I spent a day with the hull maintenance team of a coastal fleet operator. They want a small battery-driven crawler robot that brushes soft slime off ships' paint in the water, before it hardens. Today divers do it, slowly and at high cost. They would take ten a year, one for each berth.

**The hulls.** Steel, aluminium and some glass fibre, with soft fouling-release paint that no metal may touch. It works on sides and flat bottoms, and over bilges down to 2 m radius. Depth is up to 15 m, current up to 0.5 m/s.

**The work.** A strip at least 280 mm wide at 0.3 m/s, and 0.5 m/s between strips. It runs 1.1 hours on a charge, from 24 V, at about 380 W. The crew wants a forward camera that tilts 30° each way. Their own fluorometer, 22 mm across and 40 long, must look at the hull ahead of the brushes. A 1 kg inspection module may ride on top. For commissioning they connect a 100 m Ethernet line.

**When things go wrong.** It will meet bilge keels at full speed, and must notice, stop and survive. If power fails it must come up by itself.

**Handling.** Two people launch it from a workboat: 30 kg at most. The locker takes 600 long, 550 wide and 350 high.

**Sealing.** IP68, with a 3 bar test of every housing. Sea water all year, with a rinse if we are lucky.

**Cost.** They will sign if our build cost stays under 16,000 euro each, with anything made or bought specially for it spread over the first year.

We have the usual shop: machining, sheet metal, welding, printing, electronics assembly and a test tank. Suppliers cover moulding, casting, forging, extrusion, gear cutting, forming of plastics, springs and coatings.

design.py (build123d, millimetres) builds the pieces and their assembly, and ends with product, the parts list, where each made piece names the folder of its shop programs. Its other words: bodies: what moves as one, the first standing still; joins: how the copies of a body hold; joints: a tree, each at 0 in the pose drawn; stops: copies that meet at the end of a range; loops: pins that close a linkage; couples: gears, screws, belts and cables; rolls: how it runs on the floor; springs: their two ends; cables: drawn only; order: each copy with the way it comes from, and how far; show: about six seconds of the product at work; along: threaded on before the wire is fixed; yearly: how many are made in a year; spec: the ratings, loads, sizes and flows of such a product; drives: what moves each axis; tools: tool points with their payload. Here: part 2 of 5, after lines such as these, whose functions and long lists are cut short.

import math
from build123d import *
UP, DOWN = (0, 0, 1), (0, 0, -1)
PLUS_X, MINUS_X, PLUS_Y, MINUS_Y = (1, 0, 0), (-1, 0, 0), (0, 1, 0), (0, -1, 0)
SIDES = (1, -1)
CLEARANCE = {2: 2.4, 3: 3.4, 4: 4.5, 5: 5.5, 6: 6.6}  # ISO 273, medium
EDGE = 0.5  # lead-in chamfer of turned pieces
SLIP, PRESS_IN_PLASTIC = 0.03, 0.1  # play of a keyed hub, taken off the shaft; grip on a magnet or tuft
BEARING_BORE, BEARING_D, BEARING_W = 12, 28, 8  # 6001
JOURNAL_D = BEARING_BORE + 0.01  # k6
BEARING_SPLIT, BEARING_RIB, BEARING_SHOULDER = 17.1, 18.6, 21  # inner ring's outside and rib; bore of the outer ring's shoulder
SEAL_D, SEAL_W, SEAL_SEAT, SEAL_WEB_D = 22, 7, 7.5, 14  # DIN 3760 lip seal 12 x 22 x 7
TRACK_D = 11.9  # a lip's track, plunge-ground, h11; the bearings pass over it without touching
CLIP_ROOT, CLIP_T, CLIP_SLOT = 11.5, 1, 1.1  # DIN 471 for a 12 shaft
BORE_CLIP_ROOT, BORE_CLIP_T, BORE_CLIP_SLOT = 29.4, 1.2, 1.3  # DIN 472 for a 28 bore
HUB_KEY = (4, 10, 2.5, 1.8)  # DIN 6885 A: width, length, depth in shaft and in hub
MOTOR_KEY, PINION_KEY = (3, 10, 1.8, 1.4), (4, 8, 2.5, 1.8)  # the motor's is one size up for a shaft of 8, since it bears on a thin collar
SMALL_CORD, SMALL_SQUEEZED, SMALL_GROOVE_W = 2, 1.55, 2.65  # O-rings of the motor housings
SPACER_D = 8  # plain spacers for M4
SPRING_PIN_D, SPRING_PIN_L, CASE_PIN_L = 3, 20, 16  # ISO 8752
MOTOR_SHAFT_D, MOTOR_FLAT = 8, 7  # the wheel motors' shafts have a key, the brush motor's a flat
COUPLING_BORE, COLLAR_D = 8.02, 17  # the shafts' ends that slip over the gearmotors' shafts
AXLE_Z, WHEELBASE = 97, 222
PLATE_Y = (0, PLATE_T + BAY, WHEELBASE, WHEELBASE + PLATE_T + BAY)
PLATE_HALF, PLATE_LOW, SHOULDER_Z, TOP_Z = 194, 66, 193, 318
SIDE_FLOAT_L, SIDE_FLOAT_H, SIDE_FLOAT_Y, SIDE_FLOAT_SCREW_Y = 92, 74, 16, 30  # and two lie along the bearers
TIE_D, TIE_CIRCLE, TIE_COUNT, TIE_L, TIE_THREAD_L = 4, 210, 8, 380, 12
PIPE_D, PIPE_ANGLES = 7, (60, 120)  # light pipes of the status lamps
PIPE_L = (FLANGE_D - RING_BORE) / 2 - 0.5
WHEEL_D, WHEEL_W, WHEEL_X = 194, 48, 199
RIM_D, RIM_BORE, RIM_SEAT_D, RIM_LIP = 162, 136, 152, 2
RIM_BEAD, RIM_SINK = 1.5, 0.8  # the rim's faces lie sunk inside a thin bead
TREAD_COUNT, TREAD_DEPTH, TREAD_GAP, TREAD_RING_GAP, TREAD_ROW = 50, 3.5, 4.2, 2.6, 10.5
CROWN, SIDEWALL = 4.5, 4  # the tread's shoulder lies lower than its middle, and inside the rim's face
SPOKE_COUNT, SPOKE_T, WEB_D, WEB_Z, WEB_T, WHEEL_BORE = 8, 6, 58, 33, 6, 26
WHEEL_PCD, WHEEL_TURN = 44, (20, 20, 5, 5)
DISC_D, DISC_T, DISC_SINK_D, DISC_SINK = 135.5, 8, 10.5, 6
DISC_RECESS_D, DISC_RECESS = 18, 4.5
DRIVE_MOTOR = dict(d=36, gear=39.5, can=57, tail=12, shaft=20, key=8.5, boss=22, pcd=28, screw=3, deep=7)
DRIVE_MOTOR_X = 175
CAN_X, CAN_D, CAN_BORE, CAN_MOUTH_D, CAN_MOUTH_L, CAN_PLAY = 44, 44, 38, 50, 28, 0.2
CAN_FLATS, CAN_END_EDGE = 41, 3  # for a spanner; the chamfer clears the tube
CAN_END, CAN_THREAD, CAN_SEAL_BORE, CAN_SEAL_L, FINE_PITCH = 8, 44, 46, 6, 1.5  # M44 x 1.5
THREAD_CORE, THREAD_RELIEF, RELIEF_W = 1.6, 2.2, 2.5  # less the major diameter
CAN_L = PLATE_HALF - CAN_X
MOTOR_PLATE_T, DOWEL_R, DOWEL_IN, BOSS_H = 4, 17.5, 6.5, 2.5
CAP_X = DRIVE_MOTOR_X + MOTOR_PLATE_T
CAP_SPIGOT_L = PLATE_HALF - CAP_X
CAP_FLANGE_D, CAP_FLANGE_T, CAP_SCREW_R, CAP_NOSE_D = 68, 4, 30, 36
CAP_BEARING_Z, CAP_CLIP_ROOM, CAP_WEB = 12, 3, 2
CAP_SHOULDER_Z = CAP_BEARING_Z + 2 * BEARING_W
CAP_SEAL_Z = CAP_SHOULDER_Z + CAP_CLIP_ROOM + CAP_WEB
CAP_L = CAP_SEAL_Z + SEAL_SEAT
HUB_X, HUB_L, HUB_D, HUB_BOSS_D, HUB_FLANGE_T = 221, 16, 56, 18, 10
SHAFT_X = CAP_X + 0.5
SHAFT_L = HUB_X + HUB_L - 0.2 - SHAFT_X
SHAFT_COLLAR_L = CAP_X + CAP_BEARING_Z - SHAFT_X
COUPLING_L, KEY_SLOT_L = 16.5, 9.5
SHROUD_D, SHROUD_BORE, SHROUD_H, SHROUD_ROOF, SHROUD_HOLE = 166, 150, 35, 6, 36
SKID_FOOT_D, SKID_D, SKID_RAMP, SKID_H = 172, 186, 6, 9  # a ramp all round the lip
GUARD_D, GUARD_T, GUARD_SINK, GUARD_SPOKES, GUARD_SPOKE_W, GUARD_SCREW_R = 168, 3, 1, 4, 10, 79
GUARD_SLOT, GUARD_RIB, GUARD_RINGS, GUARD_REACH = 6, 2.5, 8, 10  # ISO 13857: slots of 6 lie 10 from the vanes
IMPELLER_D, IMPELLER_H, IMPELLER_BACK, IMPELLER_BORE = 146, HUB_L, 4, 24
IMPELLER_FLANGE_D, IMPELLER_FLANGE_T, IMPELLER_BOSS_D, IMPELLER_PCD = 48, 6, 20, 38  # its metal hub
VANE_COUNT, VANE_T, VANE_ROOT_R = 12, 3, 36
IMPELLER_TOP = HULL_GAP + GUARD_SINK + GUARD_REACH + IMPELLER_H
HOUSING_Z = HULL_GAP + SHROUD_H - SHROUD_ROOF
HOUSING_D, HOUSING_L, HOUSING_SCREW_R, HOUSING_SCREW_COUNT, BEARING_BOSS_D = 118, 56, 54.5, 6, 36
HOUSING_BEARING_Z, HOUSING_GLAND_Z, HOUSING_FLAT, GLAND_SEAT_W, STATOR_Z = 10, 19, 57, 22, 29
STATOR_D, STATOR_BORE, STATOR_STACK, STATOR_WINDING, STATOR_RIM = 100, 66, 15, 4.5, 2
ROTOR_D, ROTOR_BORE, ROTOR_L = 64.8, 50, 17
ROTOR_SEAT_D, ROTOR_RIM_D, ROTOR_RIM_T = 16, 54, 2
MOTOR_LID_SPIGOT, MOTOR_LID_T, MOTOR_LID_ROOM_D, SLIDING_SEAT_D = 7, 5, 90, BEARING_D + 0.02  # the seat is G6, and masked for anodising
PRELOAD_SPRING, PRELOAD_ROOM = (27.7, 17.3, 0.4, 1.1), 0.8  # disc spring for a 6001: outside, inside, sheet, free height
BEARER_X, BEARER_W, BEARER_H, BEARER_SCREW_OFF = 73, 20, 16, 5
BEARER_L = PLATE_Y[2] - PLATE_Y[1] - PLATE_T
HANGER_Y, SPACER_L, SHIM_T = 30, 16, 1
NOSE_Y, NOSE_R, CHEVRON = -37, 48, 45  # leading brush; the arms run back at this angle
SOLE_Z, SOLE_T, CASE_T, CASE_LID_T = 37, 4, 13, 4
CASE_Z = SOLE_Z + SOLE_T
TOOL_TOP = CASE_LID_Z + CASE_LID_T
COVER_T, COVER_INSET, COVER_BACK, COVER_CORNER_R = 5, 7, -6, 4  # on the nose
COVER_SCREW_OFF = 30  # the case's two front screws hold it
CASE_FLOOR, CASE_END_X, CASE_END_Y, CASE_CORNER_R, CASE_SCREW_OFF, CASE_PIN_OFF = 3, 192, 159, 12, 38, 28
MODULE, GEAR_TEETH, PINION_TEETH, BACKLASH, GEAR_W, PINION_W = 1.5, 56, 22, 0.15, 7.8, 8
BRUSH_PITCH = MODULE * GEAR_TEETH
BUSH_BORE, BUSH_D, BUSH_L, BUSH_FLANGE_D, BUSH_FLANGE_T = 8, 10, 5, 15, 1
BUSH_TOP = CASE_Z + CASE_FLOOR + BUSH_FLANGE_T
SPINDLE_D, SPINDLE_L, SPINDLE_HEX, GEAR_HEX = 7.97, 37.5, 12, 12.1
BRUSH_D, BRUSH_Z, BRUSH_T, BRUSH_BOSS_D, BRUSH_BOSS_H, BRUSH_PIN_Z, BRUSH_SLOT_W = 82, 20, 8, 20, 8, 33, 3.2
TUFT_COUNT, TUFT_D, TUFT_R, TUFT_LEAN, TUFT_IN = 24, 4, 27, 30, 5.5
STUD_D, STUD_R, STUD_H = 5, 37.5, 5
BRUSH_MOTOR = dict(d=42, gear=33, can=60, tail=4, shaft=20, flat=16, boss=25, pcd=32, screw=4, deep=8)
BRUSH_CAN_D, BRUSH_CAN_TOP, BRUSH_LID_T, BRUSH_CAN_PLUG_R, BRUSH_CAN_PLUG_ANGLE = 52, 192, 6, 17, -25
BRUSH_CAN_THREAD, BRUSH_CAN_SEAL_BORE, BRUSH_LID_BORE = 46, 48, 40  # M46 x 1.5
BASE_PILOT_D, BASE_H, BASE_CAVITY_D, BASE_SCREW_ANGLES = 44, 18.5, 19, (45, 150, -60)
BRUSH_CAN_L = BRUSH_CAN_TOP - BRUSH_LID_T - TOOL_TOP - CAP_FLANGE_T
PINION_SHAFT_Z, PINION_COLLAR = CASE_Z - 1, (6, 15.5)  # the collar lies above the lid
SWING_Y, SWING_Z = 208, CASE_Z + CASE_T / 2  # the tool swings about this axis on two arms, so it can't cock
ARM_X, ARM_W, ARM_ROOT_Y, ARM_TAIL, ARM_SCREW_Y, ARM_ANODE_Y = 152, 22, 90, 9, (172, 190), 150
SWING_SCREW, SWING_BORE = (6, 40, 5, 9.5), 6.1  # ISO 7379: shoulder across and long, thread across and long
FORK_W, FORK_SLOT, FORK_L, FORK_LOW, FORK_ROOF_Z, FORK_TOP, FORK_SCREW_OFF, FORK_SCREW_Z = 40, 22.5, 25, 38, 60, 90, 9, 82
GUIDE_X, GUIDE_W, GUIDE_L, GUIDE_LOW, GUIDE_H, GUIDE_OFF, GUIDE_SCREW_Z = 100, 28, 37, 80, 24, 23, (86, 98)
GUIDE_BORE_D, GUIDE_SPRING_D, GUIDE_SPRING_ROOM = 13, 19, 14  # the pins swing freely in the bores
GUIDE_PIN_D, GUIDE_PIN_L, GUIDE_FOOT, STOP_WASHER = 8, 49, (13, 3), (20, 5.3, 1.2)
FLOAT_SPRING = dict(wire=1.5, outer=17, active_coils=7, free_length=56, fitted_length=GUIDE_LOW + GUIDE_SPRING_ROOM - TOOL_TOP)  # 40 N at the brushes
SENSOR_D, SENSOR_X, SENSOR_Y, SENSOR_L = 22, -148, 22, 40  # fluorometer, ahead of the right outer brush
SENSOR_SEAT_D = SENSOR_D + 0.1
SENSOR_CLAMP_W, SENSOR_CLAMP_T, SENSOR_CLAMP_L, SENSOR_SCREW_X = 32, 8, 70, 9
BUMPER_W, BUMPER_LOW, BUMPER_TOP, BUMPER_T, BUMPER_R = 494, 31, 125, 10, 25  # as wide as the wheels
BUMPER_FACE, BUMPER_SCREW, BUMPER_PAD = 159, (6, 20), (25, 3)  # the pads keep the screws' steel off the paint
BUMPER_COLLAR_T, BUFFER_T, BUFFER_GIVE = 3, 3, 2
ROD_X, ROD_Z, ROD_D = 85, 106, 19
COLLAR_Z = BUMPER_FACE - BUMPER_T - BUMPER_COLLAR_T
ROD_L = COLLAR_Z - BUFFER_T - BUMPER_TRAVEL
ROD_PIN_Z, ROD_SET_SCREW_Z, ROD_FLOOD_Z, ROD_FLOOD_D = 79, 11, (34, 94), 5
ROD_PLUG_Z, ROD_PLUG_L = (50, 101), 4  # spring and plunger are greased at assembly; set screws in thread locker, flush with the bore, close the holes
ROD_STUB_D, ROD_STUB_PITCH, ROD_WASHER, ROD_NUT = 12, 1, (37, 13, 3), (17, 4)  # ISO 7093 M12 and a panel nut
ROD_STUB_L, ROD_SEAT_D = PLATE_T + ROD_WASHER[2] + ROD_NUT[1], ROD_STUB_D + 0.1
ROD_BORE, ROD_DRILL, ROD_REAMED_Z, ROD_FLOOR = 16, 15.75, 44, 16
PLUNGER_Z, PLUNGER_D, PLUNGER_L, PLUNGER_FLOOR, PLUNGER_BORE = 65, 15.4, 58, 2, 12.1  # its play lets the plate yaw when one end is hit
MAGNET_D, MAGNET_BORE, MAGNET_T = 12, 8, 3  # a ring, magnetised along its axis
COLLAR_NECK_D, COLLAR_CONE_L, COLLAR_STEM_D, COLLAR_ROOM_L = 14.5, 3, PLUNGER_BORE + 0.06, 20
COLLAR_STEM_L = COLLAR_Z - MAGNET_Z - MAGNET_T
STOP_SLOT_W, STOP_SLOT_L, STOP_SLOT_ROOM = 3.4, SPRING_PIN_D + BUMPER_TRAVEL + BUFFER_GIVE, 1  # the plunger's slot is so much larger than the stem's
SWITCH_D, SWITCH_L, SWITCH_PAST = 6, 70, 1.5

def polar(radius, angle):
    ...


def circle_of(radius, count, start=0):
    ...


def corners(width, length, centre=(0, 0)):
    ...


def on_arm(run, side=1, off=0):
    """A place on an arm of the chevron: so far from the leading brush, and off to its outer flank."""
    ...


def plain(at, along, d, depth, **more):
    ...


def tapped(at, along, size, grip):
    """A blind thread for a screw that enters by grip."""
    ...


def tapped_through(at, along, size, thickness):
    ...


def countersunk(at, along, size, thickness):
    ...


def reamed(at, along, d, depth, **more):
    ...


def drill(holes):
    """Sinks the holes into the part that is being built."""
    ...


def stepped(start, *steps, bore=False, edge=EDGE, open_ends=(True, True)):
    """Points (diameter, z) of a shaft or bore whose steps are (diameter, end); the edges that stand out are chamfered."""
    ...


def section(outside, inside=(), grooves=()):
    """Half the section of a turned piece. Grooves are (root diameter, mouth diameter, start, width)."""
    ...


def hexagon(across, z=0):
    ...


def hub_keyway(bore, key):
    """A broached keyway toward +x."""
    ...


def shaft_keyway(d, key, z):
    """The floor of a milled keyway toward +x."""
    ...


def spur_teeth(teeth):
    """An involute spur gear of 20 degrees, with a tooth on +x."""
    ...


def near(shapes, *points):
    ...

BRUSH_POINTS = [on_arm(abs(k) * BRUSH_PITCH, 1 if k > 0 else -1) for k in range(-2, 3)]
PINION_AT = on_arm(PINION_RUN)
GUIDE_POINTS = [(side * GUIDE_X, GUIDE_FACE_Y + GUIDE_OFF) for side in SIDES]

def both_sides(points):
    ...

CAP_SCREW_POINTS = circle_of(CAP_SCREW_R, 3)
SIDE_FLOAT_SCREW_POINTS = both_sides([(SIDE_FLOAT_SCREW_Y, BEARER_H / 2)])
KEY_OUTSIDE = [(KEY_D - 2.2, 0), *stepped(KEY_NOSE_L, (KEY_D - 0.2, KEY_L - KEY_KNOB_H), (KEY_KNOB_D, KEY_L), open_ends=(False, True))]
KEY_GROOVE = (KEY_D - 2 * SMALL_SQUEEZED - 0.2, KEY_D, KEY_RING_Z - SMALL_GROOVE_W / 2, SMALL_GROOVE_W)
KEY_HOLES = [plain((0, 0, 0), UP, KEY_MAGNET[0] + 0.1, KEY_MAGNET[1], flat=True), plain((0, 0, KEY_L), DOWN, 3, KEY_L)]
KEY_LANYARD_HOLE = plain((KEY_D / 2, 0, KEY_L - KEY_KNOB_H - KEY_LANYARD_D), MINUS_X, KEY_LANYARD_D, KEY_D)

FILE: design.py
def make_magnetic_key():
    """Its O-ring keeps it in the rear cap; pulled out by knob or lanyard, it switches the robot off. Water escapes through its bore."""
    with BuildPart() as key:
        revolve(section(KEY_OUTSIDE, grooves=[KEY_GROOVE]), Axis.Z)
        drill([*KEY_HOLES, KEY_LANYARD_HOLE])
    return key.part


def make_tie_rod():
    with BuildPart() as rod:
        revolve(section(stepped(0, (TIE_D, TIE_L))), Axis.Z)
    return rod.part


PIPE_OUTSIDE = stepped(0, (PIPE_D, PIPE_L), edge=0.3)


def make_light_pipe():
    with BuildPart() as pipe:
        revolve(section(PIPE_OUTSIDE), Axis.Z)
    return pipe.part


# ---- Wheel drive; z points outward along the axle ----
def can_mouth(length, thread, seal_bore, thread_l):
    """The steps of a motor can's bore toward its mouth: the thread's core, an inside thread and the O-ring's seat."""
    seat = length - CAN_SEAL_L
    return (thread - THREAD_CORE, seat - thread_l), (thread, seat), (seal_bore, length)


def can_spigot_grooves(thread, seal_bore, relief_z, seal_z):
    return [(thread - THREAD_RELIEF, thread, relief_z, RELIEF_W), (seal_bore - 2 * SMALL_SQUEEZED, seal_bore, seal_z - SMALL_GROOVE_W / 2, SMALL_GROOVE_W)]


CAN_THREAD_L = CAP_SPIGOT_L - CAN_SEAL_L + 2
CAN_OUTSIDE = [(CAN_D - 2 * CAN_END_EDGE, 0), *stepped(CAN_END_EDGE, (CAN_D, CAN_L - CAN_MOUTH_L), (CAN_MOUTH_D, CAN_L), edge=1, open_ends=(False, True))]
CAN_INSIDE = stepped(CAN_END, (CAN_BORE, DRIVE_MOTOR_X - CAN_X), *can_mouth(CAN_L, CAN_THREAD, CAN_SEAL_BORE, CAN_THREAD_L), bore=True, open_ends=(False, True))


def make_motor_can():
    """The motor's plug and a turn of slack lie behind its encoder. The can is screwed on while the gland is loose round the cable."""
    with BuildPart() as can:
        revolve(section(CAN_OUTSIDE, [(12, 0), (12, CAN_END), *CAN_INSIDE]), Axis.Z)
        with PolarLocations(CAN_FLATS / 2, 2):
            Box(CAN_D, CAN_D, CAN_END, align=(Align.MIN, Align.CENTER, Align.MIN), mode=Mode.SUBTRACT)
    return can.part


CAP_LAND_Z = CAP_SPIGOT_L - CAN_SEAL_L
CAP_OUTSIDE = stepped(0, (CAN_THREAD, CAP_LAND_Z), (CAN_SEAL_BORE - 0.1, CAP_SPIGOT_L), (CAP_FLANGE_D, CAP_SPIGOT_L + CAP_FLANGE_T), (CAP_NOSE_D, CAP_L))
CAP_INSIDE = stepped(0, (BEARING_D, CAP_SHOULDER_Z), (BEARING_SHOULDER, CAP_SHOULDER_Z + CAP_CLIP_ROOM), (SEAL_WEB_D, CAP_SEAL_Z), (SEAL_D, CAP_L), bore=True)
CAP_GROOVES = can_spigot_grooves(CAN_THREAD, CAN_SEAL_BORE, CAP_LAND_Z - RELIEF_W, CAP_LAND_Z + CAN_SEAL_L / 2)
CAP_CLIP_GROOVE = (BORE_CLIP_ROOT, BEARING_D, CAP_BEARING_Z - BORE_CLIP_SLOT, BORE_CLIP_SLOT)
DOWEL_POINTS = circle_of(DOWEL_R, 2, 90)
CAP_HOLES = [plain((x, y, CAP_SPIGOT_L + CAP_FLANGE_T), DOWN, CLEARANCE[4], CAP_FLANGE_T) for x, y in CAP_SCREW_POINTS]
CAP_HOLES += [reamed((x, y, 0), UP, 3, DOWEL_IN + 1, blind=True) for x, y in DOWEL_POINTS]


def make_bearing_cap():
    with BuildPart() as cap:
        revolve(section(CAP_OUTSIDE, CAP_INSIDE, [*CAP_GROOVES, CAP_CLIP_GROOVE]), Axis.Z)
        drill(CAP_HOLES)
    return cap.part


DRIVE_MOTOR_SCREWS = circle_of(DRIVE_MOTOR["pcd"] / 2, 4, 45)
MOTOR_PLATE_OUTSIDE = stepped(0, (CAN_THREAD - THREAD_CORE - 0.1, MOTOR_PLATE_T), edge=0.3)
MOTOR_PLATE_INSIDE = stepped(0, (DRIVE_MOTOR["boss"] + 0.1, BOSS_H + 0.1), (12, MOTOR_PLATE_T), bore=True, edge=0.3, open_ends=(True, False))
MOTOR_PLATE_HOLES = [countersunk((x, y, MOTOR_PLATE_T), DOWN, 3, MOTOR_PLATE_T) for x, y in DRIVE_MOTOR_SCREWS]
MOTOR_PLATE_HOLES += [plain((x, y, MOTOR_PLATE_T), DOWN, 3.1, MOTOR_PLATE_T) for x, y in DOWEL_POINTS]


def make_motor_plate():
    with BuildPart() as plate:
        revolve(section(MOTOR_PLATE_OUTSIDE, MOTOR_PLATE_INSIDE), Axis.Z)
        drill(MOTOR_PLATE_HOLES)
    return plate.part


SHAFT_HUB_Z = HUB_X - SHAFT_X
SHAFT_KEY_Z = SHAFT_HUB_Z + HUB_L / 2
SHAFT_SEAT_END = SHAFT_COLLAR_L + 2 * BEARING_W
WHEEL_SHAFT_OUTSIDE = stepped(0, (COLLAR_D, SHAFT_COLLAR_L), (JOURNAL_D, SHAFT_SEAT_END + EDGE), (BEARING_BORE - SLIP, SHAFT_L))
WHEEL_SHAFT_GROOVES = [(CLIP_ROOT, JOURNAL_D, z, CLIP_SLOT) for z in (SHAFT_SEAT_END, SHAFT_HUB_Z - CLIP_SLOT)]
WHEEL_SHAFT_TRACK = (TRACK_D, JOURNAL_D, CAP_X + CAP_SEAL_Z - SHAFT_X, SEAL_W)
WHEEL_SHAFT_COUPLING = reamed((0, 0, 0), UP, COUPLING_BORE, COUPLING_L, blind=True)
WHEEL_SHAFT_THREAD = tapped((0, 0, SHAFT_L), DOWN, 5, 11)
COLLAR_SLOT = (MOTOR_KEY[0], 2 * KEY_SLOT_L, (COLLAR_D - MOTOR_SHAFT_D) / 2 + 0.5)  # open at the end, for the motor's key


def make_wheel_shaft():
    with BuildPart() as shaft:
        revolve(section(WHEEL_SHAFT_OUTSIDE, grooves=[*WHEEL_SHAFT_GROOVES, WHEEL_SHAFT_TRACK]), Axis.Z)
        extrude(shaft_keyway(BEARING_BORE, HUB_KEY, SHAFT_KEY_Z), BEARING_BORE, mode=Mode.SUBTRACT)
        extrude(shaft_keyway(COLLAR_D, COLLAR_SLOT, 0), COLLAR_D, mode=Mode.SUBTRACT)
        drill([WHEEL_SHAFT_COUPLING, WHEEL_SHAFT_THREAD])
    return shaft.part


WHEEL_SCREW_POINTS = circle_of(WHEEL_PCD / 2, 4)
HUB_FACE_Z = WHEEL_X + WEB_Z - HUB_X
HUB_OUTSIDE = stepped(0, (HUB_BOSS_D, HUB_FACE_Z - HUB_FLANGE_T), (HUB_D, HUB_FACE_Z), (WHEEL_BORE - 0.1, HUB_L))
HUB_INSIDE = stepped(0, (BEARING_BORE, HUB_L), bore=True, edge=0.3)
HUB_HOLES = [tapped_through((x, y, HUB_FACE_Z), DOWN, 5, HUB_FLANGE_T) for x, y in WHEEL_SCREW_POINTS]


def make_wheel_hub():
    with BuildPart() as hub:
        revolve(section(HUB_OUTSIDE, HUB_INSIDE), Axis.Z)
        extrude(hub_keyway(BEARING_BORE, HUB_KEY), HUB_L, mode=Mode.SUBTRACT)
        drill(HUB_HOLES)
    return hub.part


DISC_HOLES = [plain((x, y, 0), UP, SPACER_D + 0.1, DISC_T) for x, y in WHEEL_SCREW_POINTS]


def make_wheel_disc():
    with BuildPart() as disc:
        Cylinder(DISC_D / 2, DISC_T, align=(Align.CENTER, Align.CENTER, Align.MIN))
        Hole(DISC_RECESS_D / 2, DISC_RECESS)
        with Locations(*[(x, y, DISC_T) for x, y in WHEEL_SCREW_POINTS]):
            Hole(DISC_SINK_D / 2, DISC_SINK)
        drill(DISC_HOLES)
    return disc.part


def make_tyre():
    tip, side = WHEEL_D / 2, (WHEEL_D / 2 - CROWN, SIDEWALL)
    with BuildPart() as tyre:
        with BuildSketch(Plane.XZ):
            with BuildLine():
                ThreePointArc(side, (tip, WHEEL_W / 2), (side[0], WHEEL_W - SIDEWALL))
                bead = [side, (RIM_D / 2, 1), (RIM_D / 2, RIM_LIP), (RIM_SEAT_D / 2, RIM_LIP)]
                Polyline(*bead, *[(r, WHEEL_W - z) for r, z in reversed(bead)])
            make_face()
            for k in (-1, 0, 1):  # grooves between the rows of blocks
                with Locations((tip - TREAD_DEPTH - abs(k), WHEEL_W / 2 + k * TREAD_ROW)):
                    Rectangle(2 * TREAD_DEPTH, TREAD_RING_GAP, align=(Align.MIN, Align.CENTER), mode=Mode.SUBTRACT)
        revolve(axis=Axis.Z)
        with BuildPart(mode=Mode.PRIVATE) as gap:  # the cross grooves follow the crown
            with BuildSketch(Plane.XZ):
                with BuildLine():
                    floor = tip - TREAD_DEPTH - 0.6
                    ThreePointArc((floor - CROWN, 0), (floor, WHEEL_W / 2), (floor - CROWN, WHEEL_W))
                    Polyline((floor - CROWN, WHEEL_W), (tip + 1, WHEEL_W), (tip + 1, 0), (floor - CROWN, 0))
                make_face()
            extrude(amount=TREAD_GAP / 2, both=True)
        with PolarLocations(0, TREAD_COUNT):
            add(gap.part, mode=Mode.SUBTRACT)
    return tyre.part


def make_wheel_body():
    rim = stepped(0, (RIM_D, RIM_LIP), (RIM_SEAT_D, WHEEL_W - RIM_LIP), (RIM_D, WHEEL_W), edge=0.3)
    with BuildPart() as body:
        revolve(section(rim, stepped(0, (RIM_BORE, WHEEL_W), bore=True)), Axis.Z)
        with Locations((0, 0, 0), (0, 0, WHEEL_W)):
            Cylinder(RIM_D / 2 - RIM_BEAD, 2 * RIM_SINK, mode=Mode.SUBTRACT)
        with Locations((0, 0, WEB_Z + WEB_T / 2)):
            Cylinder(WEB_D / 2, WEB_T)
            Hole(WHEEL_BORE / 2, WEB_T)
        with BuildPart(mode=Mode.PRIVATE) as spoke:
            with BuildSketch(Plane.XZ):
                Polygon((WEB_D / 2 - 1, WEB_Z), (WEB_D / 2, WEB_Z), (RIM_BORE / 2 + 1, SPOKE_T), (RIM_BORE / 2 + 1, WEB_Z + WEB_T), (WEB_D / 2 - 1, WEB_Z + WEB_T), align=None)
            extrude(amount=SPOKE_T / 2, both=True)
        with PolarLocations(0, SPOKE_COUNT):
            add(spoke.part)
        drill([plain((x, y, WEB_Z), UP, SPACER_D + 0.1, WEB_T) for x, y in WHEEL_SCREW_POINTS])
    return body.part


# ---- Suction unit ----
HOUSING_SCREW_POINTS = circle_of(HOUSING_SCREW_R, HOUSING_SCREW_COUNT)
GUARD_SCREW_POINTS = circle_of(GUARD_SCREW_R, GUARD_SPOKES)
HANGER_POINTS = corners(2 * BEARER_X, 2 * HANGER_Y)
SHROUD_ROOM, GUARD_SEAT = SHROUD_H - SHROUD_ROOF, GUARD_SINK + GUARD_T
SHROUD_OUTSIDE = [(SKID_FOOT_D, 0), *stepped(SKID_RAMP, (SKID_D, SKID_H), (SHROUD_D, SHROUD_H), open_ends=(False, True))]
SHROUD_INSIDE = stepped(0, (GUARD_D + 0.5, GUARD_SEAT), (SHROUD_BORE, SHROUD_ROOM), (SHROUD_HOLE, SHROUD_H), bore=True, edge=0.3)
SHROUD_HOLES = (
    [tapped((x, y, GUARD_SEAT), UP, 3, 7) for x, y in GUARD_SCREW_POINTS]
    + [countersunk((x, y, SHROUD_ROOM), UP, 4, SHROUD_ROOF) for x, y in HOUSING_SCREW_POINTS]
    + [tapped((x, y, SHROUD_H), DOWN, 4, 12) for x, y in HANGER_POINTS]
)


def make_shroud():
    """Its lip stands proud of the guard, so that only plastic can touch the paint."""
    with BuildPart() as shroud:
        revolve(section(SHROUD_OUTSIDE, SHROUD_INSIDE), Axis.Z)
        drill(SHROUD_HOLES)
    return shroud.part


GUARD_HOLES = [countersunk((x, y, GUARD_T), DOWN, 3, GUARD_T) for x, y in GUARD_SCREW_POINTS]


def guard_outline():
    with BuildSketch() as grille:
        Circle(GUARD_D / 2)
        Circle(GUARD_SLOT / 2, mode=Mode.SUBTRACT)
        for ring in range(GUARD_RINGS):
            radius = (SHROUD_BORE - GUARD_SLOT) / 2 - ring * (GUARD_SLOT + GUARD_RIB)
            start = math.degrees(math.asin((GUARD_SPOKE_W + GUARD_SLOT) / 2 / radius))
            with BuildLine(mode=Mode.PRIVATE) as arc:
                CenterArc((0, 0), radius, start, 360 / GUARD_SPOKES - 2 * start)
            with PolarLocations(0, GUARD_SPOKES):
                SlotArc(arc.edge(), GUARD_SLOT, mode=Mode.SUBTRACT)
    return grille.sketch


def make_guard():
    """A grille that keeps fingers and line off the vanes. Its slots run round with the swirl, and leave the whole face open to the hull."""
    with BuildPart() as guard:
        extrude(guard_outline(), GUARD_T)
        drill(GUARD_HOLES)
    return guard.part


IMPELLER_SCREW_POINTS = circle_of(IMPELLER_PCD / 2, 4, 45)
IMPELLER_HOLES = [countersunk((x, y, 0), UP, 4, IMPELLER_BACK) for x, y in IMPELLER_SCREW_POINTS]


def make_impeller():
    """It lies on its backplate, with the vanes upward."""
    with BuildPart() as impeller:
        with BuildSketch():
            with PolarLocations(VANE_ROOT_R, VANE_COUNT):
                Rectangle(IMPELLER_D, VANE_T, align=(Align.MIN, Align.CENTER))
            Circle(IMPELLER_D / 2, mode=Mode.INTERSECT)
        extrude(amount=IMPELLER_H)
        with BuildSketch():
            Circle(IMPELLER_D / 2)
        extrude(amount=IMPELLER_BACK)
        Hole(IMPELLER_BORE / 2, IMPELLER_BACK)
        drill(IMPELLER_HOLES)
    return impeller.part


IMPELLER_HUB_OUTSIDE = stepped(0, (IMPELLER_BORE - 0.05, IMPELLER_BACK), (IMPELLER_FLANGE_D, IMPELLER_BACK + IMPELLER_FLANGE_T), (IMPELLER_BOSS_D, HUB_L))
IMPELLER_HUB_HOLES = [tapped_through((x, y, IMPELLER_BACK), UP, 4, IMPELLER_FLANGE_T) for x, y in IMPELLER_SCREW_POINTS]


def make_impeller_hub():
    """The key and the end screw bear on it. The impeller sits on its pilot, and the suction draws the backplate onto its flange."""
    with BuildPart() as hub:
        revolve(section(IMPELLER_HUB_OUTSIDE, HUB_INSIDE), Axis.Z)
        extrude(hub_keyway(BEARING_BORE, HUB_KEY), HUB_L, mode=Mode.SUBTRACT)
        drill(IMPELLER_HUB_HOLES)
    return hub.part


HOUSING_FLOOR_Z = HOUSING_BEARING_Z + BEARING_W
HOUSING_ROOM_D = STATOR_D - STATOR_RIM
HOUSING_OUTSIDE = stepped(0, (SHROUD_HOLE - 0.1, SHROUD_ROOF), (HOUSING_D, HOUSING_L))
HOUSING_INSIDE = stepped(
    0, (SEAL_D, SEAL_SEAT), (SEAL_WEB_D, HOUSING_BEARING_Z - 1), (BEARING_SHOULDER, HOUSING_BEARING_Z), (BEARING_D, HOUSING_FLOOR_Z),
    (HOUSING_ROOM_D, STATOR_Z), (STATOR_D + 0.05, HOUSING_L), bore=True,
)
HOUSING_HOLES = [tapped((x, y, SHROUD_ROOF), UP, 4, 10) for x, y in HOUSING_SCREW_POINTS] + [tapped((x, y, HOUSING_L), DOWN, 4, 7) for x, y in HOUSING_SCREW_POINTS]
HOUSING_GLAND_HOLE = tapped_through((0, HOUSING_FLAT, HOUSING_GLAND_Z), MINUS_Y, 16, HOUSING_FLAT - HOUSING_ROOM_D / 2 + 1)


def ring_room(outside, z):
    """The room round a bearing's boss."""
    with BuildSketch(Plane.XY.offset(z)) as room:
        Circle(outside / 2)
        Circle(BEARING_BOSS_D / 2, mode=Mode.SUBTRACT)
    return room.sketch


def make_suction_housing():
    """The motor's leads are joined to the cable in the room under the windings."""
    with BuildPart() as housing:
        revolve(section(HOUSING_OUTSIDE, HOUSING_INSIDE), Axis.Z)
        extrude(ring_room(HOUSING_ROOM_D, HOUSING_BEARING_Z), BEARING_W, mode=Mode.SUBTRACT)
        with Locations((0, HOUSING_FLAT, HOUSING_GLAND_Z)):  # the gland's seat
            Box(HOUSING_D, HOUSING_D, GLAND_SEAT_W, align=(Align.CENTER, Align.MIN, Align.CENTER), mode=Mode.SUBTRACT)
        drill([*HOUSING_HOLES, HOUSING_GLAND_HOLE])
    return housing.part


MOTOR_LID_L = MOTOR_LID_SPIGOT + MOTOR_LID_T
MOTOR_LID_OUTSIDE = stepped(0, (STATOR_D - 0.05, MOTOR_LID_SPIGOT), (HOUSING_D, MOTOR_LID_L))
MOTOR_LID_INSIDE = stepped(0, (SLIDING_SEAT_D, BEARING_W + PRELOAD_ROOM), bore=True, open_ends=(True, False))
MOTOR_LID_GROOVE = (STATOR_D - 2 * SMALL_SQUEEZED, STATOR_D, (MOTOR_LID_SPIGOT - SMALL_GROOVE_W) / 2, SMALL_GROOVE_W)
MOTOR_LID_HOLES = [plain((x, y, MOTOR_LID_L), DOWN, CLEARANCE[4], MOTOR_LID_T) for x, y in HOUSING_SCREW_POINTS]


def make_suction_lid():
    """The upper bearing slides in it; the lower one takes the thrust."""
    with BuildPart() as lid:
        revolve(section(MOTOR_LID_OUTSIDE, [*MOTOR_LID_INSIDE, (0, BEARING_W + PRELOAD_ROOM), (0, MOTOR_LID_L)], [MOTOR_LID_GROOVE]), Axis.Z)
        extrude(ring_room(MOTOR_LID_ROOM_D, 0), MOTOR_LID_SPIGOT, mode=Mode.SUBTRACT)
        drill(MOTOR_LID_HOLES)
    return lid.part


# The impeller shaft's origin is the impeller's back.
IMPELLER_SHAFT_SHOULDERS = (HOUSING_Z + HOUSING_FLOOR_Z - IMPELLER_TOP, HOUSING_Z + HOUSING_L - MOTOR_LID_SPIGOT - IMPELLER_TOP)
ROTOR_Z = HOUSING_Z + STATOR_Z + (STATOR_STACK - ROTOR_L) / 2
ROTOR_HUB_Z = ROTOR_Z - ROTOR_RIM_T
IMPELLER_SHAFT_OUTSIDE = stepped(
    0.2 - HUB_L, (BEARING_BORE - SLIP, IMPELLER_SHAFT_SHOULDERS[0] - BEARING_W), (JOURNAL_D, IMPELLER_SHAFT_SHOULDERS[0]), (COLLAR_D, ROTOR_HUB_Z - IMPELLER_TOP),
    (ROTOR_SEAT_D + 0.04, IMPELLER_SHAFT_SHOULDERS[1]), (JOURNAL_D, IMPELLER_SHAFT_SHOULDERS[1] + BEARING_W),
)
IMPELLER_SHAFT_GROOVE = (CLIP_ROOT, JOURNAL_D, 0, CLIP_SLOT)
IMPELLER_SHAFT_TRACK = (TRACK_D, JOURNAL_D, HOUSING_Z + SEAL_SEAT - SEAL_W - IMPELLER_TOP, SEAL_W)
IMPELLER_SHAFT_THREAD = tapped((0, 0, 0.2 - HUB_L), UP, 5, 11)


def make_impeller_shaft():
    with BuildPart() as shaft:
        revolve(section(IMPELLER_SHAFT_OUTSIDE, grooves=[IMPELLER_SHAFT_GROOVE, IMPELLER_SHAFT_TRACK]), Axis.Z)
        extrude(shaft_keyway(BEARING_BORE, HUB_KEY, -HUB_L / 2), BEARING_BORE, mode=Mode.SUBTRACT)
        drill([IMPELLER_SHAFT_THREAD])
    return shaft.part


ROTOR_HUB_OUTSIDE = stepped(0, (ROTOR_RIM_D, ROTOR_RIM_T), (ROTOR_BORE - 0.04, ROTOR_RIM_T + ROTOR_L))
ROTOR_HUB_INSIDE = stepped(0, (ROTOR_SEAT_D, ROTOR_RIM_T + ROTOR_L), bore=True, edge=0.2)


def make_rotor_hub():
    with BuildPart() as hub:
        revolve(section(ROTOR_HUB_OUTSIDE, ROTOR_HUB_INSIDE), Axis.Z)
    return hub.part


BEARER_FACE_HOLES = [plain((0, side * HANGER_Y, BEARER_H), DOWN, CLEARANCE[4], BEARER_H) for side in SIDES] + [tapped((0, 0, BEARER_H), DOWN, 4, 10)]
BEARER_END_HOLES = [tapped((i * BEARER_SCREW_OFF, j * BEARER_L / 2, BEARER_H / 2), (0, -j, 0), 4, 10) for i in SIDES for j in SIDES]
BEARER_SIDE_HOLES = [tapped_through((BEARER_W / 2, SIDE_FLOAT_Y + y, z), MINUS_X, 4, BEARER_W) for y, z in SIDE_FLOAT_SCREW_POINTS]


def make_bearer():
    with BuildPart() as bearer:
        Box(BEARER_W, BEARER_L, BEARER_H, align=(Align.CENTER, Align.CENTER, Align.MIN))
        drill(BEARER_FACE_HOLES + BEARER_END_HOLES + BEARER_SIDE_HOLES)
    return bearer.part

# ---- Brush tool ----
CASE_SCREW_POINTS = [on_arm(1.5 * BRUSH_PITCH, side, flank * CASE_SCREW_OFF) for side in SIDES for flank in SIDES]
CASE_PIN_POINTS = [on_arm(1.5 * BRUSH_PITCH, side, CASE_PIN_OFF) for side in SIDES]  # these pins keep the lid's bushes over the case's
BASE_SCREW_POINTS = [polar(CAP_SCREW_R, a) for a in BASE_SCREW_ANGLES]
CASE_BASE_POINTS = [(PINION_AT[0] + x, PINION_AT[1] + y) for x, y in BASE_SCREW_POINTS]
ARM_SCREW_POINTS = both_sides([(ARM_X, y) for y in ARM_SCREW_Y])
ARM_ANODE_AT = (-ARM_X, ARM_ANODE_Y)
COVER_SCREW_POINTS = [on_arm(BRUSH_PITCH / 2, side, COVER_SCREW_OFF) for side in SIDES]


def swing(ahead, above, to):
    """Degrees that an edge so far ahead of the tool's axis and above it swings down until it lies at the height to."""
    return round(math.degrees(math.acos(to / math.hypot(ahead, above)) - math.atan2(ahead, above)), 2)


FLOAT_UP = swing(SWING_Y, PLATE_LOW - SWING_Z, TOOL_TOP - SWING_Z)  # the lid meets the front plate: the nose brush has risen 9
FLOAT_DOWN = swing(SWING_Y - GUIDE_POINTS[0][1] + STOP_WASHER[0] / 2, TOOL_TOP + GUIDE_PIN_L - SWING_Z, GUIDE_LOW + GUIDE_H - SWING_Z)  # it has sunk 6.5


def chevron_outline():
    """Two arms from a round nose; the left one runs on to carry the motor."""
    lead = NOSE_Y - NOSE_R / math.cos(math.radians(CHEVRON))
    notch = 2 * NOSE_Y - lead
    rise = math.tan(math.radians(CHEVRON))
    motor_end = [(CASE_END_X, lead + CASE_END_X * rise), (CASE_END_X, CASE_END_Y), ((CASE_END_Y - notch) / rise, CASE_END_Y)]
    with BuildSketch() as outline:
        Polygon((0, lead), *motor_end, (0, notch), *[on_arm(2 * BRUSH_PITCH, -1, off) for off in (-NOSE_R, NOSE_R)], align=None)
        fillet(near(outline.vertices(), (0, lead)), NOSE_R)
        fillet(near(outline.vertices(), *motor_end), CASE_CORNER_R)
        fillet(near(outline.vertices(), (0, notch)), CASE_CORNER_R / 2)
        with Locations(BRUSH_POINTS[0]):
            Circle(NOSE_R)
    return outline.sketch


def swing_outline():
    """The chevron with the two arms on which it swings."""
    end = SWING_Y + ARM_TAIL
    with BuildSketch() as outline:
        add(chevron_outline())
        with Locations(*both_sides([(ARM_X, ARM_ROOT_Y)])):
            Rectangle(ARM_W, end - ARM_ROOT_Y, align=(Align.CENTER, Align.MIN))
        flanks = [ARM_X + side * ARM_W / 2 for side in SIDES]
        roots = [(x, CASE_END_Y) for x in flanks] + [(-x, BRUSH_POINTS[0][1] + math.sqrt(NOSE_R**2 - (x + BRUSH_POINTS[0][0]) ** 2)) for x in flanks]
        fillet(near(outline.vertices(), *roots, *both_sides([(x, end) for x in flanks])), CASE_CORNER_R / 2)
    return outline.sketch


CASE_HOLES = [plain((x, y, CASE_T), DOWN, CLEARANCE[4], CASE_T) for x, y in [*CASE_SCREW_POINTS, *COVER_SCREW_POINTS, *CASE_BASE_POINTS, ARM_ANODE_AT]]
CASE_HOLES += [countersunk((x, y, CASE_T), DOWN, 4, CASE_T) for x, y in ARM_SCREW_POINTS]
CASE_HOLES += [plain((x, y, CASE_T), DOWN, SPRING_PIN_D, CASE_T) for x, y in CASE_PIN_POINTS]
CASE_HOLES += [reamed((x, y, CASE_FLOOR), DOWN, BUSH_D, CASE_FLOOR) for x, y in [*BRUSH_POINTS, PINION_AT]]
CASE_SWING_HOLES = [reamed((side * (ARM_X + ARM_W / 2), SWING_Y, SWING_Z - CASE_Z), (-side, 0, 0), SWING_BORE, ARM_W) for side in SIDES]
GEAR_ROOM_R, PINION_ROOM_R = (MODULE * (teeth / 2 + 1) + 1 for teeth in (GEAR_TEETH, PINION_TEETH))


def make_gear_case():
    with BuildPart() as case:
        extrude(swing_outline(), CASE_T)
        with BuildSketch(Plane.XY.offset(CASE_FLOOR)) as room:
            with Locations(*BRUSH_POINTS):
                Circle(GEAR_ROOM_R)
            with Locations(PINION_AT):
                Circle(PINION_ROOM_R)
            cusps = [on_arm(run * BRUSH_PITCH, side, off) for side in SIDES for run in (0.5, 1.5) for off in (-15, 15)] + [on_arm(2.5 * BRUSH_PITCH, 1, off) for off in (-10, 10)]
            fillet(near(room.vertices(), *cusps), 2)
        extrude(amount=CASE_T, mode=Mode.SUBTRACT)
        drill(CASE_HOLES + CASE_SWING_HOLES)
    return case.part


CASE_LID_HOLES = (
    [countersunk((x, y, CASE_LID_T), DOWN, 4, CASE_LID_T) for x, y in CASE_SCREW_POINTS]
    + [plain((x, y, CASE_LID_T), DOWN, SPRING_PIN_D, CASE_LID_T) for x, y in CASE_PIN_POINTS]
    + [plain((x, y, CASE_LID_T), DOWN, CLEARANCE[4], CASE_LID_T) for x, y in COVER_SCREW_POINTS + CASE_BASE_POINTS]
    + [reamed((x, y, CASE_LID_T), DOWN, BUSH_D, CASE_LID_T) for x, y in BRUSH_POINTS]
)
CASE_LID_UNDER_HOLES = [countersunk((x, y, 0), UP, 4, CASE_LID_T) for x, y in GUIDE_POINTS]


def make_case_lid():
    with BuildPart() as lid:
        extrude(chevron_outline(), CASE_LID_T)
        with Locations(PINION_AT):
            Hole(BASE_PILOT_D / 2 + 0.05, CASE_LID_T)
        drill(CASE_LID_HOLES + CASE_LID_UNDER_HOLES)
    return lid.part


COVER_HOLES = [tapped_through((0, NOSE_Y, COVER_T), DOWN, 4, COVER_T), *[countersunk((x, y, COVER_T), DOWN, 4, COVER_T) for x, y in COVER_SCREW_POINTS]]


def make_nose_cover():
    """It keeps grit from the leading brush's bush, which is flushed through the screw's hole."""
    with BuildPart() as cover:
        with BuildSketch() as outline:
            add(offset(chevron_outline(), -COVER_INSET, mode=Mode.PRIVATE))
            with Locations((0, COVER_BACK)):
                Rectangle(2 * PLATE_HALF, WHEELBASE, align=(Align.CENTER, Align.MIN), mode=Mode.SUBTRACT)
            fillet(outline.vertices().group_by(Axis.Y)[-1], COVER_CORNER_R)
        extrude(amount=COVER_T)
        drill(COVER_HOLES)
    return cover.part


SOLE_HOLES = [tapped_through((x, y, SOLE_T), DOWN, 4, SOLE_T) for x, y in [*CASE_SCREW_POINTS, *COVER_SCREW_POINTS, *CASE_BASE_POINTS, *ARM_SCREW_POINTS, ARM_ANODE_AT]]


def make_sole_plate():
    with BuildPart() as sole:
        extrude(swing_outline(), SOLE_T)
        with Locations(*BRUSH_POINTS, PINION_AT):
            Hole(BUSH_D / 2 + 0.5, SOLE_T)
        drill(SOLE_HOLES)
    return sole.part


def make_brush_gear():
    with BuildPart() as gear:
        extrude(spur_teeth(GEAR_TEETH), GEAR_W)
        extrude(hexagon(GEAR_HEX), GEAR_W, mode=Mode.SUBTRACT)
    return gear.part


def make_pinion():
    with BuildPart() as pinion:
        extrude(spur_teeth(PINION_TEETH), PINION_W)
        Hole(BEARING_BORE / 2, PINION_W)
        extrude(hub_keyway(BEARING_BORE, PINION_KEY), PINION_W, mode=Mode.SUBTRACT)
    return pinion.part


SPINDLE_HEX_Z, SPINDLE_CORNERS = BUSH_TOP - BRUSH_Z, SPINDLE_HEX / math.cos(math.radians(30))
SPINDLE_OUTSIDE = stepped(0, (SPINDLE_D, SPINDLE_HEX_Z), (SPINDLE_CORNERS, SPINDLE_HEX_Z + GEAR_W), (SPINDLE_D, SPINDLE_L))
SPINDLE_PIN_HOLE = plain((BUSH_BORE / 2, 0, BRUSH_PIN_Z - BRUSH_Z), MINUS_X, SPRING_PIN_D, BUSH_BORE)
SPINDLE_THREAD = tapped((0, 0, 0), UP, 4, 7)


def make_spindle():
    """The hexagon of its bar drives it; its cross pin drives the brush."""
    with BuildPart() as spindle:
        extrude(hexagon(SPINDLE_HEX), SPINDLE_L)
        revolve(section(SPINDLE_OUTSIDE), Axis.Z, mode=Mode.INTERSECT)
        drill([SPINDLE_PIN_HOLE, SPINDLE_THREAD])
    return spindle.part


def tuft_hole(angle):
    """It starts a little outside the flat face, and runs up and inward."""
    way = Vector(*polar(-math.sin(math.radians(TUFT_LEAN)), angle), math.cos(math.radians(TUFT_LEAN)))
    return plain(tuple(Vector(*polar(TUFT_R, angle), 0) - way * 1.5), tuple(way), TUFT_D - PRESS_IN_PLASTIC, TUFT_IN + 1.5, blind=True)


BRUSH_HUB_OUTSIDE = stepped(0, (BRUSH_D, BRUSH_T), (BRUSH_BOSS_D, BRUSH_T + BRUSH_BOSS_H))
BRUSH_HUB_INSIDE = [(BUSH_BORE, 0), (BUSH_BORE, BRUSH_T + BRUSH_BOSS_H)]
TUFT_ANGLES = [k * 360 / TUFT_COUNT for k in range(TUFT_COUNT)]
BRUSH_HUB_HOLES = [tuft_hole(a) for a in TUFT_ANGLES]
BRUSH_SLOT_Z = BRUSH_PIN_Z - SPRING_PIN_D / 2 - BRUSH_Z


def make_brush_hub():
    """Its slot slips over the spindle's pin, and one screw from below holds it. The studs shield the tufts' roots; they stop 15 off the paint."""
    with BuildPart() as hub:
        revolve(section(BRUSH_HUB_OUTSIDE, BRUSH_HUB_INSIDE), Axis.Z)
        with BuildSketch():
            with PolarLocations(STUD_R, TUFT_COUNT):
                Circle(STUD_D / 2)
        extrude(amount=-STUD_H)
        with Locations((0, 0, BRUSH_SLOT_Z)):
            Box(BRUSH_D, BRUSH_SLOT_W, BRUSH_BOSS_H, align=(Align.CENTER, Align.CENTER, Align.MIN), mode=Mode.SUBTRACT)
        drill(BRUSH_HUB_HOLES)
    return hub.part


def make_tuft():
    """Bristles of 0.25, trimmed level with the hull; the origin is where they leave the hub."""
    with BuildPart() as tuft:
        with Locations(Location((0, 0, 0), (0, -TUFT_LEAN, 0)) * Pos(0, 0, TUFT_IN)):
            Cylinder(TUFT_D / 2, 2 * BRUSH_Z, align=(Align.CENTER, Align.CENTER, Align.MAX))
        split(bisect_by=Plane.XY.offset(-BRUSH_Z), keep=Keep.TOP)
    return tuft.part


# The brush motor's base has its origin on the case's lid, and the can's lid on the can's rim.
BASE_LAND_Z = CAP_FLANGE_T + CAN_SEAL_L
BASE_SEAL_Z = SEAL_SEAT - CASE_LID_T
BASE_OUTSIDE = stepped(-CASE_LID_T, (BASE_PILOT_D, 0), (CAP_FLANGE_D, CAP_FLANGE_T), (BRUSH_CAN_SEAL_BORE - 0.1, BASE_LAND_Z), (BRUSH_CAN_THREAD, BASE_H))
BASE_INSIDE = stepped(-CASE_LID_T, (SEAL_D, BASE_SEAL_Z), (SEAL_WEB_D, BASE_SEAL_Z + 2), (BASE_CAVITY_D, BASE_H - BOSS_H - 0.2), (BRUSH_MOTOR["boss"] + 0.1, BASE_H), bore=True)
BASE_GROOVES = can_spigot_grooves(BRUSH_CAN_THREAD, BRUSH_CAN_SEAL_BORE, BASE_LAND_Z, CAP_FLANGE_T + CAN_SEAL_L / 2)
BRUSH_MOTOR_SCREWS = circle_of(BRUSH_MOTOR["pcd"] / 2, 4, 45)
BASE_SINK_D, BASE_SINK = 7.5, 4.5
BASE_MOTOR_HOLES = [plain((x, y, -CASE_LID_T), UP, CLEARANCE[4], CASE_LID_T + BASE_H) for x, y in BRUSH_MOTOR_SCREWS]
BASE_FLANGE_HOLES = [plain((x, y, 0), UP, CLEARANCE[4], CAP_FLANGE_T) for x, y in BASE_SCREW_POINTS]


def make_brush_motor_base():
    with BuildPart() as base:
        revolve(section(BASE_OUTSIDE, BASE_INSIDE, BASE_GROOVES), Axis.Z)
        with Locations(*[(x, y, -CASE_LID_T) for x, y in BRUSH_MOTOR_SCREWS]):
            Hole(BASE_SINK_D / 2, BASE_SINK)
        drill(BASE_MOTOR_HOLES + BASE_FLANGE_HOLES)
    return base.part


BRUSH_CAN_THREAD_L = BASE_H - BASE_LAND_Z + 2.5
BRUSH_CAN_OUTSIDE = stepped(0, (BRUSH_CAN_D, BRUSH_CAN_L))
BRUSH_CAN_INSIDE = stepped(BRUSH_CAN_L / 2, *can_mouth(BRUSH_CAN_L, BRUSH_CAN_THREAD, BRUSH_CAN_SEAL_BORE, BRUSH_CAN_THREAD_L), bore=True, open_ends=(False, True))[1:]
BRUSH_CAN_INSIDE = [(d, BRUSH_CAN_L - z) for d, z in reversed(BRUSH_CAN_INSIDE)] + BRUSH_CAN_INSIDE


def make_brush_motor_can():
    """Both ends are alike."""
    with BuildPart() as can:
        revolve(section(BRUSH_CAN_OUTSIDE, BRUSH_CAN_INSIDE), Axis.Z)
    return can.part


BRUSH_LID_SPIGOT = BASE_H - CAP_FLANGE_T
BRUSH_LID_OUTSIDE = stepped(-BRUSH_LID_SPIGOT, (BRUSH_CAN_THREAD, -CAN_SEAL_L), (BRUSH_CAN_SEAL_BORE - 0.1, 0), (BRUSH_CAN_D, BRUSH_LID_T))
BRUSH_LID_INSIDE = stepped(-BRUSH_LID_SPIGOT, (BRUSH_LID_BORE, 0), bore=True, open_ends=(True, False))
BRUSH_LID_GROOVES = can_spigot_grooves(BRUSH_CAN_THREAD, BRUSH_CAN_SEAL_BORE, -CAN_SEAL_L - RELIEF_W, -CAN_SEAL_L / 2)
BRUSH_LID_HOLES = [tapped_through((x, y, BRUSH_LID_T), DOWN, 5, BRUSH_LID_T) for x, y in circle_of(BRUSH_CAN_PLUG_R, 2)]


def make_brush_can_lid():
    """The motor is plugged to its cable under it. A pin spanner in the vents screws it home while the gland is loose."""
    with BuildPart() as lid:
        revolve(section(BRUSH_LID_OUTSIDE, [*BRUSH_LID_INSIDE, (12, 0), (12, BRUSH_LID_T)], BRUSH_LID_GROOVES), Axis.Z)
        drill(BRUSH_LID_HOLES)
    return lid.part


PINION_Z = BUSH_TOP + 0.5
PINION_SHAFT_L = TOOL_TOP + PINION_COLLAR[1] - PINION_SHAFT_Z
PINION_SHAFT_OUTSIDE = stepped(
    0, (SPINDLE_D, BUSH_TOP + 0.2 - PINION_SHAFT_Z), (BEARING_BORE - SLIP, TOOL_TOP + PINION_COLLAR[0] - PINION_SHAFT_Z), (COLLAR_D, PINION_SHAFT_L)
)
PINION_SHAFT_TRACK = (TRACK_D, JOURNAL_D, TOOL_TOP + BASE_SEAL_Z - SEAL_W - PINION_SHAFT_Z, SEAL_W)
PINION_KEY_Z = PINION_Z + PINION_W / 2 - PINION_SHAFT_Z
PINION_SET_SCREW_Z = PINION_SHAFT_L - 5
PINION_SET_SCREW_HOLE = tapped_through((COLLAR_D / 2, 0, PINION_SET_SCREW_Z), MINUS_X, 4, COLLAR_D / 2 - 3)
PINION_SHAFT_COUPLING = reamed((0, 0, PINION_SHAFT_L), DOWN, COUPLING_BORE, 17.5, blind=True)


def make_pinion_shaft():
    with BuildPart() as shaft:
        revolve(section(PINION_SHAFT_OUTSIDE, grooves=[PINION_SHAFT_TRACK]), Axis.Z)
        extrude(shaft_keyway(BEARING_BORE, PINION_KEY, PINION_KEY_Z), BEARING_BORE, mode=Mode.SUBTRACT)
        drill([PINION_SHAFT_COUPLING, PINION_SET_SCREW_HOLE])
    return shaft.part


FORK_HOLES = [tapped((side * FORK_SCREW_OFF, FORK_SCREW_Z - SWING_Z, 0), UP, 5, 10) for side in SIDES]
FORK_HOLES += [reamed((FORK_W / 2, 0, PLATE_Y[2] - SWING_Y), MINUS_X, SWING_SCREW[0], FORK_W)]


def make_pivot_fork():
    """It lies on the face that is screwed to the plate; y points up from the tool's axis."""
    with BuildPart() as fork:
        with BuildSketch() as outline:
            with Locations((0, FORK_LOW - SWING_Z)):
                Rectangle(FORK_W, FORK_TOP - FORK_LOW, align=(Align.CENTER, Align.MIN))
                Rectangle(FORK_SLOT, FORK_ROOF_Z - FORK_LOW, align=(Align.CENTER, Align.MIN), mode=Mode.SUBTRACT)
            fillet(near(outline.vertices(), *both_sides([(FORK_SLOT / 2, FORK_ROOF_Z - SWING_Z)])), 5.5)
        extrude(amount=FORK_L)
        drill(FORK_HOLES)
    return fork.part


GUIDE_BORE = plain((0, GUIDE_OFF, GUIDE_H), DOWN, GUIDE_BORE_D, GUIDE_H)
GUIDE_BLOCK_HOLES = [tapped((0, 0, GUIDE_LOW + GUIDE_H - z), PLUS_Y, 4, 8) for z in GUIDE_SCREW_Z]


def make_guide_block():
    """It seats a spring, and the pin's washer stops on it. Drawn with the spring's room upward; y = 0 lies against the plate."""
    with BuildPart() as block:
        Box(GUIDE_W, GUIDE_L, GUIDE_H, align=(Align.CENTER, Align.MIN, Align.MIN))
        fillet(block.edges().filter_by(Axis.Z).group_by(Axis.Y)[-1], 6)
        with Locations((0, GUIDE_OFF, GUIDE_H)):
            Hole(GUIDE_SPRING_D / 2, GUIDE_SPRING_ROOM)
        drill([GUIDE_BORE, *GUIDE_BLOCK_HOLES])
    return block.part


GUIDE_PIN_OUTSIDE = stepped(0, GUIDE_FOOT, (GUIDE_PIN_D, GUIDE_PIN_L))
GUIDE_PIN_THREADS = tapped((0, 0, 0), UP, 4, 8), tapped((0, 0, GUIDE_PIN_L), DOWN, 5, 11)


def make_guide_pin():
    """Its foot centres the spring; it takes no side load."""
    with BuildPart() as pin:
        revolve(section(GUIDE_PIN_OUTSIDE), Axis.Z)
        drill(GUIDE_PIN_THREADS)
    return pin.part


def sleeve(outside, inside, length):
    with BuildPart() as tube:
        with BuildSketch():
            Circle(outside / 2)
            Circle(inside / 2, mode=Mode.SUBTRACT)
        extrude(amount=length)
    return tube.part


def make_float_spring():
    return sleeve(FLOAT_SPRING["outer"], FLOAT_SPRING["outer"] - 2 * FLOAT_SPRING["wire"], FLOAT_SPRING["fitted_length"])


SENSOR_CLAMP_BACK = PLATE_Y[1] - SENSOR_Y
SENSOR_CLAMP_HOLES = [tapped((side * SENSOR_SCREW_X, SENSOR_CLAMP_BACK, SENSOR_CLAMP_T / 2), MINUS_Y, 3, 10) for side in SIDES] + [
    tapped_through((SENSOR_CLAMP_W / 2, 0, SENSOR_CLAMP_T / 2), MINUS_X, 4, (SENSOR_CLAMP_W - SENSOR_D) / 2 + 0.5)
]


def make_sensor_clamp():
    with BuildPart() as clamp:
        with Locations((0, SENSOR_CLAMP_BACK)):
            Box(SENSOR_CLAMP_W, SENSOR_CLAMP_L, SENSOR_CLAMP_T, align=(Align.CENTER, Align.MAX, Align.MIN))
        fillet(clamp.edges().filter_by(Axis.Z).group_by(Axis.Y)[0], 10)
        Hole(SENSOR_SEAT_D / 2, SENSOR_CLAMP_T)
        drill(SENSOR_CLAMP_HOLES)
    return clamp.part


# ---- Bumper; z points forward ----
BUMPER_HOLES = [plain((side * ROD_X, 0, BUMPER_T), DOWN, CLEARANCE[BUMPER_SCREW[0]], BUMPER_T, countersink=2 * BUMPER_SCREW[0]) for side in SIDES]


def make_bumper():
    with BuildPart() as bumper:
        with BuildSketch():
            with Locations((0, (BUMPER_LOW + BUMPER_TOP) / 2 - ROD_Z)):
                RectangleRounded(BUMPER_W, BUMPER_TOP - BUMPER_LOW, BUMPER_R)
        extrude(amount=BUMPER_T)
        drill(BUMPER_HOLES)
    return bumper.part


ROD_OUTSIDE = stepped(-ROD_STUB_L, (ROD_STUB_D, 0), (ROD_D, ROD_L))
ROD_INSIDE = stepped(-ROD_STUB_L, (SWITCH_D + 0.2, ROD_FLOOR), edge=0) + stepped(ROD_FLOOR, (ROD_DRILL, ROD_REAMED_Z), (ROD_BORE, ROD_L), bore=True, edge=0.3, open_ends=(False, True))
ROD_WALL = (ROD_D - ROD_DRILL) / 2
ROD_HOLES = [
    plain((0, ROD_D / 2, ROD_PIN_Z), MINUS_Y, SPRING_PIN_D, ROD_D),
    tapped_through((0, ROD_D / 2, ROD_SET_SCREW_Z), MINUS_Y, 3, (ROD_D - SWITCH_D) / 2 + 0.5),
    *[tapped_through((0, ROD_D / 2, z), MINUS_Y, 3, ROD_WALL + 0.5) for z in ROD_PLUG_Z],
    *[plain((0, ROD_D / 2, z), MINUS_Y, ROD_FLOOD_D, ROD_WALL + 1) for z in ROD_FLOOD_Z],
]


def make_bumper_tube():
    with BuildPart() as tube:
        revolve(section(ROD_OUTSIDE, ROD_INSIDE), Axis.Z)
        drill(ROD_HOLES)
    return tube.part


STOP_SLOT_Z = ROD_PIN_Z + (STOP_SLOT_L - SPRING_PIN_D) / 2
PLUNGER_SLOT = (STOP_SLOT_W + STOP_SLOT_ROOM, STOP_SLOT_L + STOP_SLOT_ROOM, STOP_SLOT_Z - PLUNGER_Z)  # width, length, middle
COLLAR_STOP_SLOT = (STOP_SLOT_W, STOP_SLOT_L, STOP_SLOT_Z - COLLAR_Z)
PLUNGER_OUTSIDE = stepped(0, (PLUNGER_D, PLUNGER_L), edge=0.3)
PLUNGER_INSIDE = stepped(0, (MAGNET_BORE, PLUNGER_FLOOR), edge=0) + stepped(PLUNGER_FLOOR, (PLUNGER_BORE, PLUNGER_L), bore=True, edge=0.3, open_ends=(False, True))


def stop_slot(width, length, z):
    with BuildSketch(Plane.XZ) as slot:
        with Locations((0, z)):
            SlotOverall(length, width, rotation=90)
    return slot.sketch


def make_plunger():
    """A cup on the collar's stem, and its plain bearing in the tube. The magnet is shut in between its floor and the stem."""
    with BuildPart() as plunger:
        revolve(section(PLUNGER_OUTSIDE, PLUNGER_INSIDE), Axis.Z)
        extrude(stop_slot(*PLUNGER_SLOT), PLUNGER_D, both=True, mode=Mode.SUBTRACT)
    return plunger.part


COLLAR_CONE_Z = PLUNGER_Z + PLUNGER_L + EDGE - COLLAR_Z
BUMPER_COLLAR_OUTSIDE = [
    *stepped(-COLLAR_STEM_L, (COLLAR_STEM_D, COLLAR_CONE_Z), open_ends=(True, False)),
    *stepped(COLLAR_CONE_Z + COLLAR_CONE_L, (COLLAR_NECK_D, 0), (ROD_D, BUMPER_COLLAR_T), edge=0.3, open_ends=(False, True)),
]
BUMPER_COLLAR_THREAD = tapped((0, 0, BUMPER_COLLAR_T), DOWN, BUMPER_SCREW[0], BUMPER_SCREW[1] - BUMPER_T)
BUMPER_COLLAR_ROOM = plain((0, 0, -COLLAR_STEM_L), UP, MAGNET_BORE, COLLAR_ROOM_L, flat=True)


def make_bumper_collar():
    """The plate is clamped to its head, and its stem carries the moment of a low blow into the tube: 19 N m give 110 MPa.
    The cross pin in its slot keeps it in the tube, and its tail passes over the switch."""
    with BuildPart() as collar:
        revolve(section(BUMPER_COLLAR_OUTSIDE), Axis.Z)
        extrude(stop_slot(*COLLAR_STOP_SLOT), COLLAR_STEM_D, both=True, mode=Mode.SUBTRACT)
        drill([BUMPER_COLLAR_THREAD, BUMPER_COLLAR_ROOM])
    return collar.part
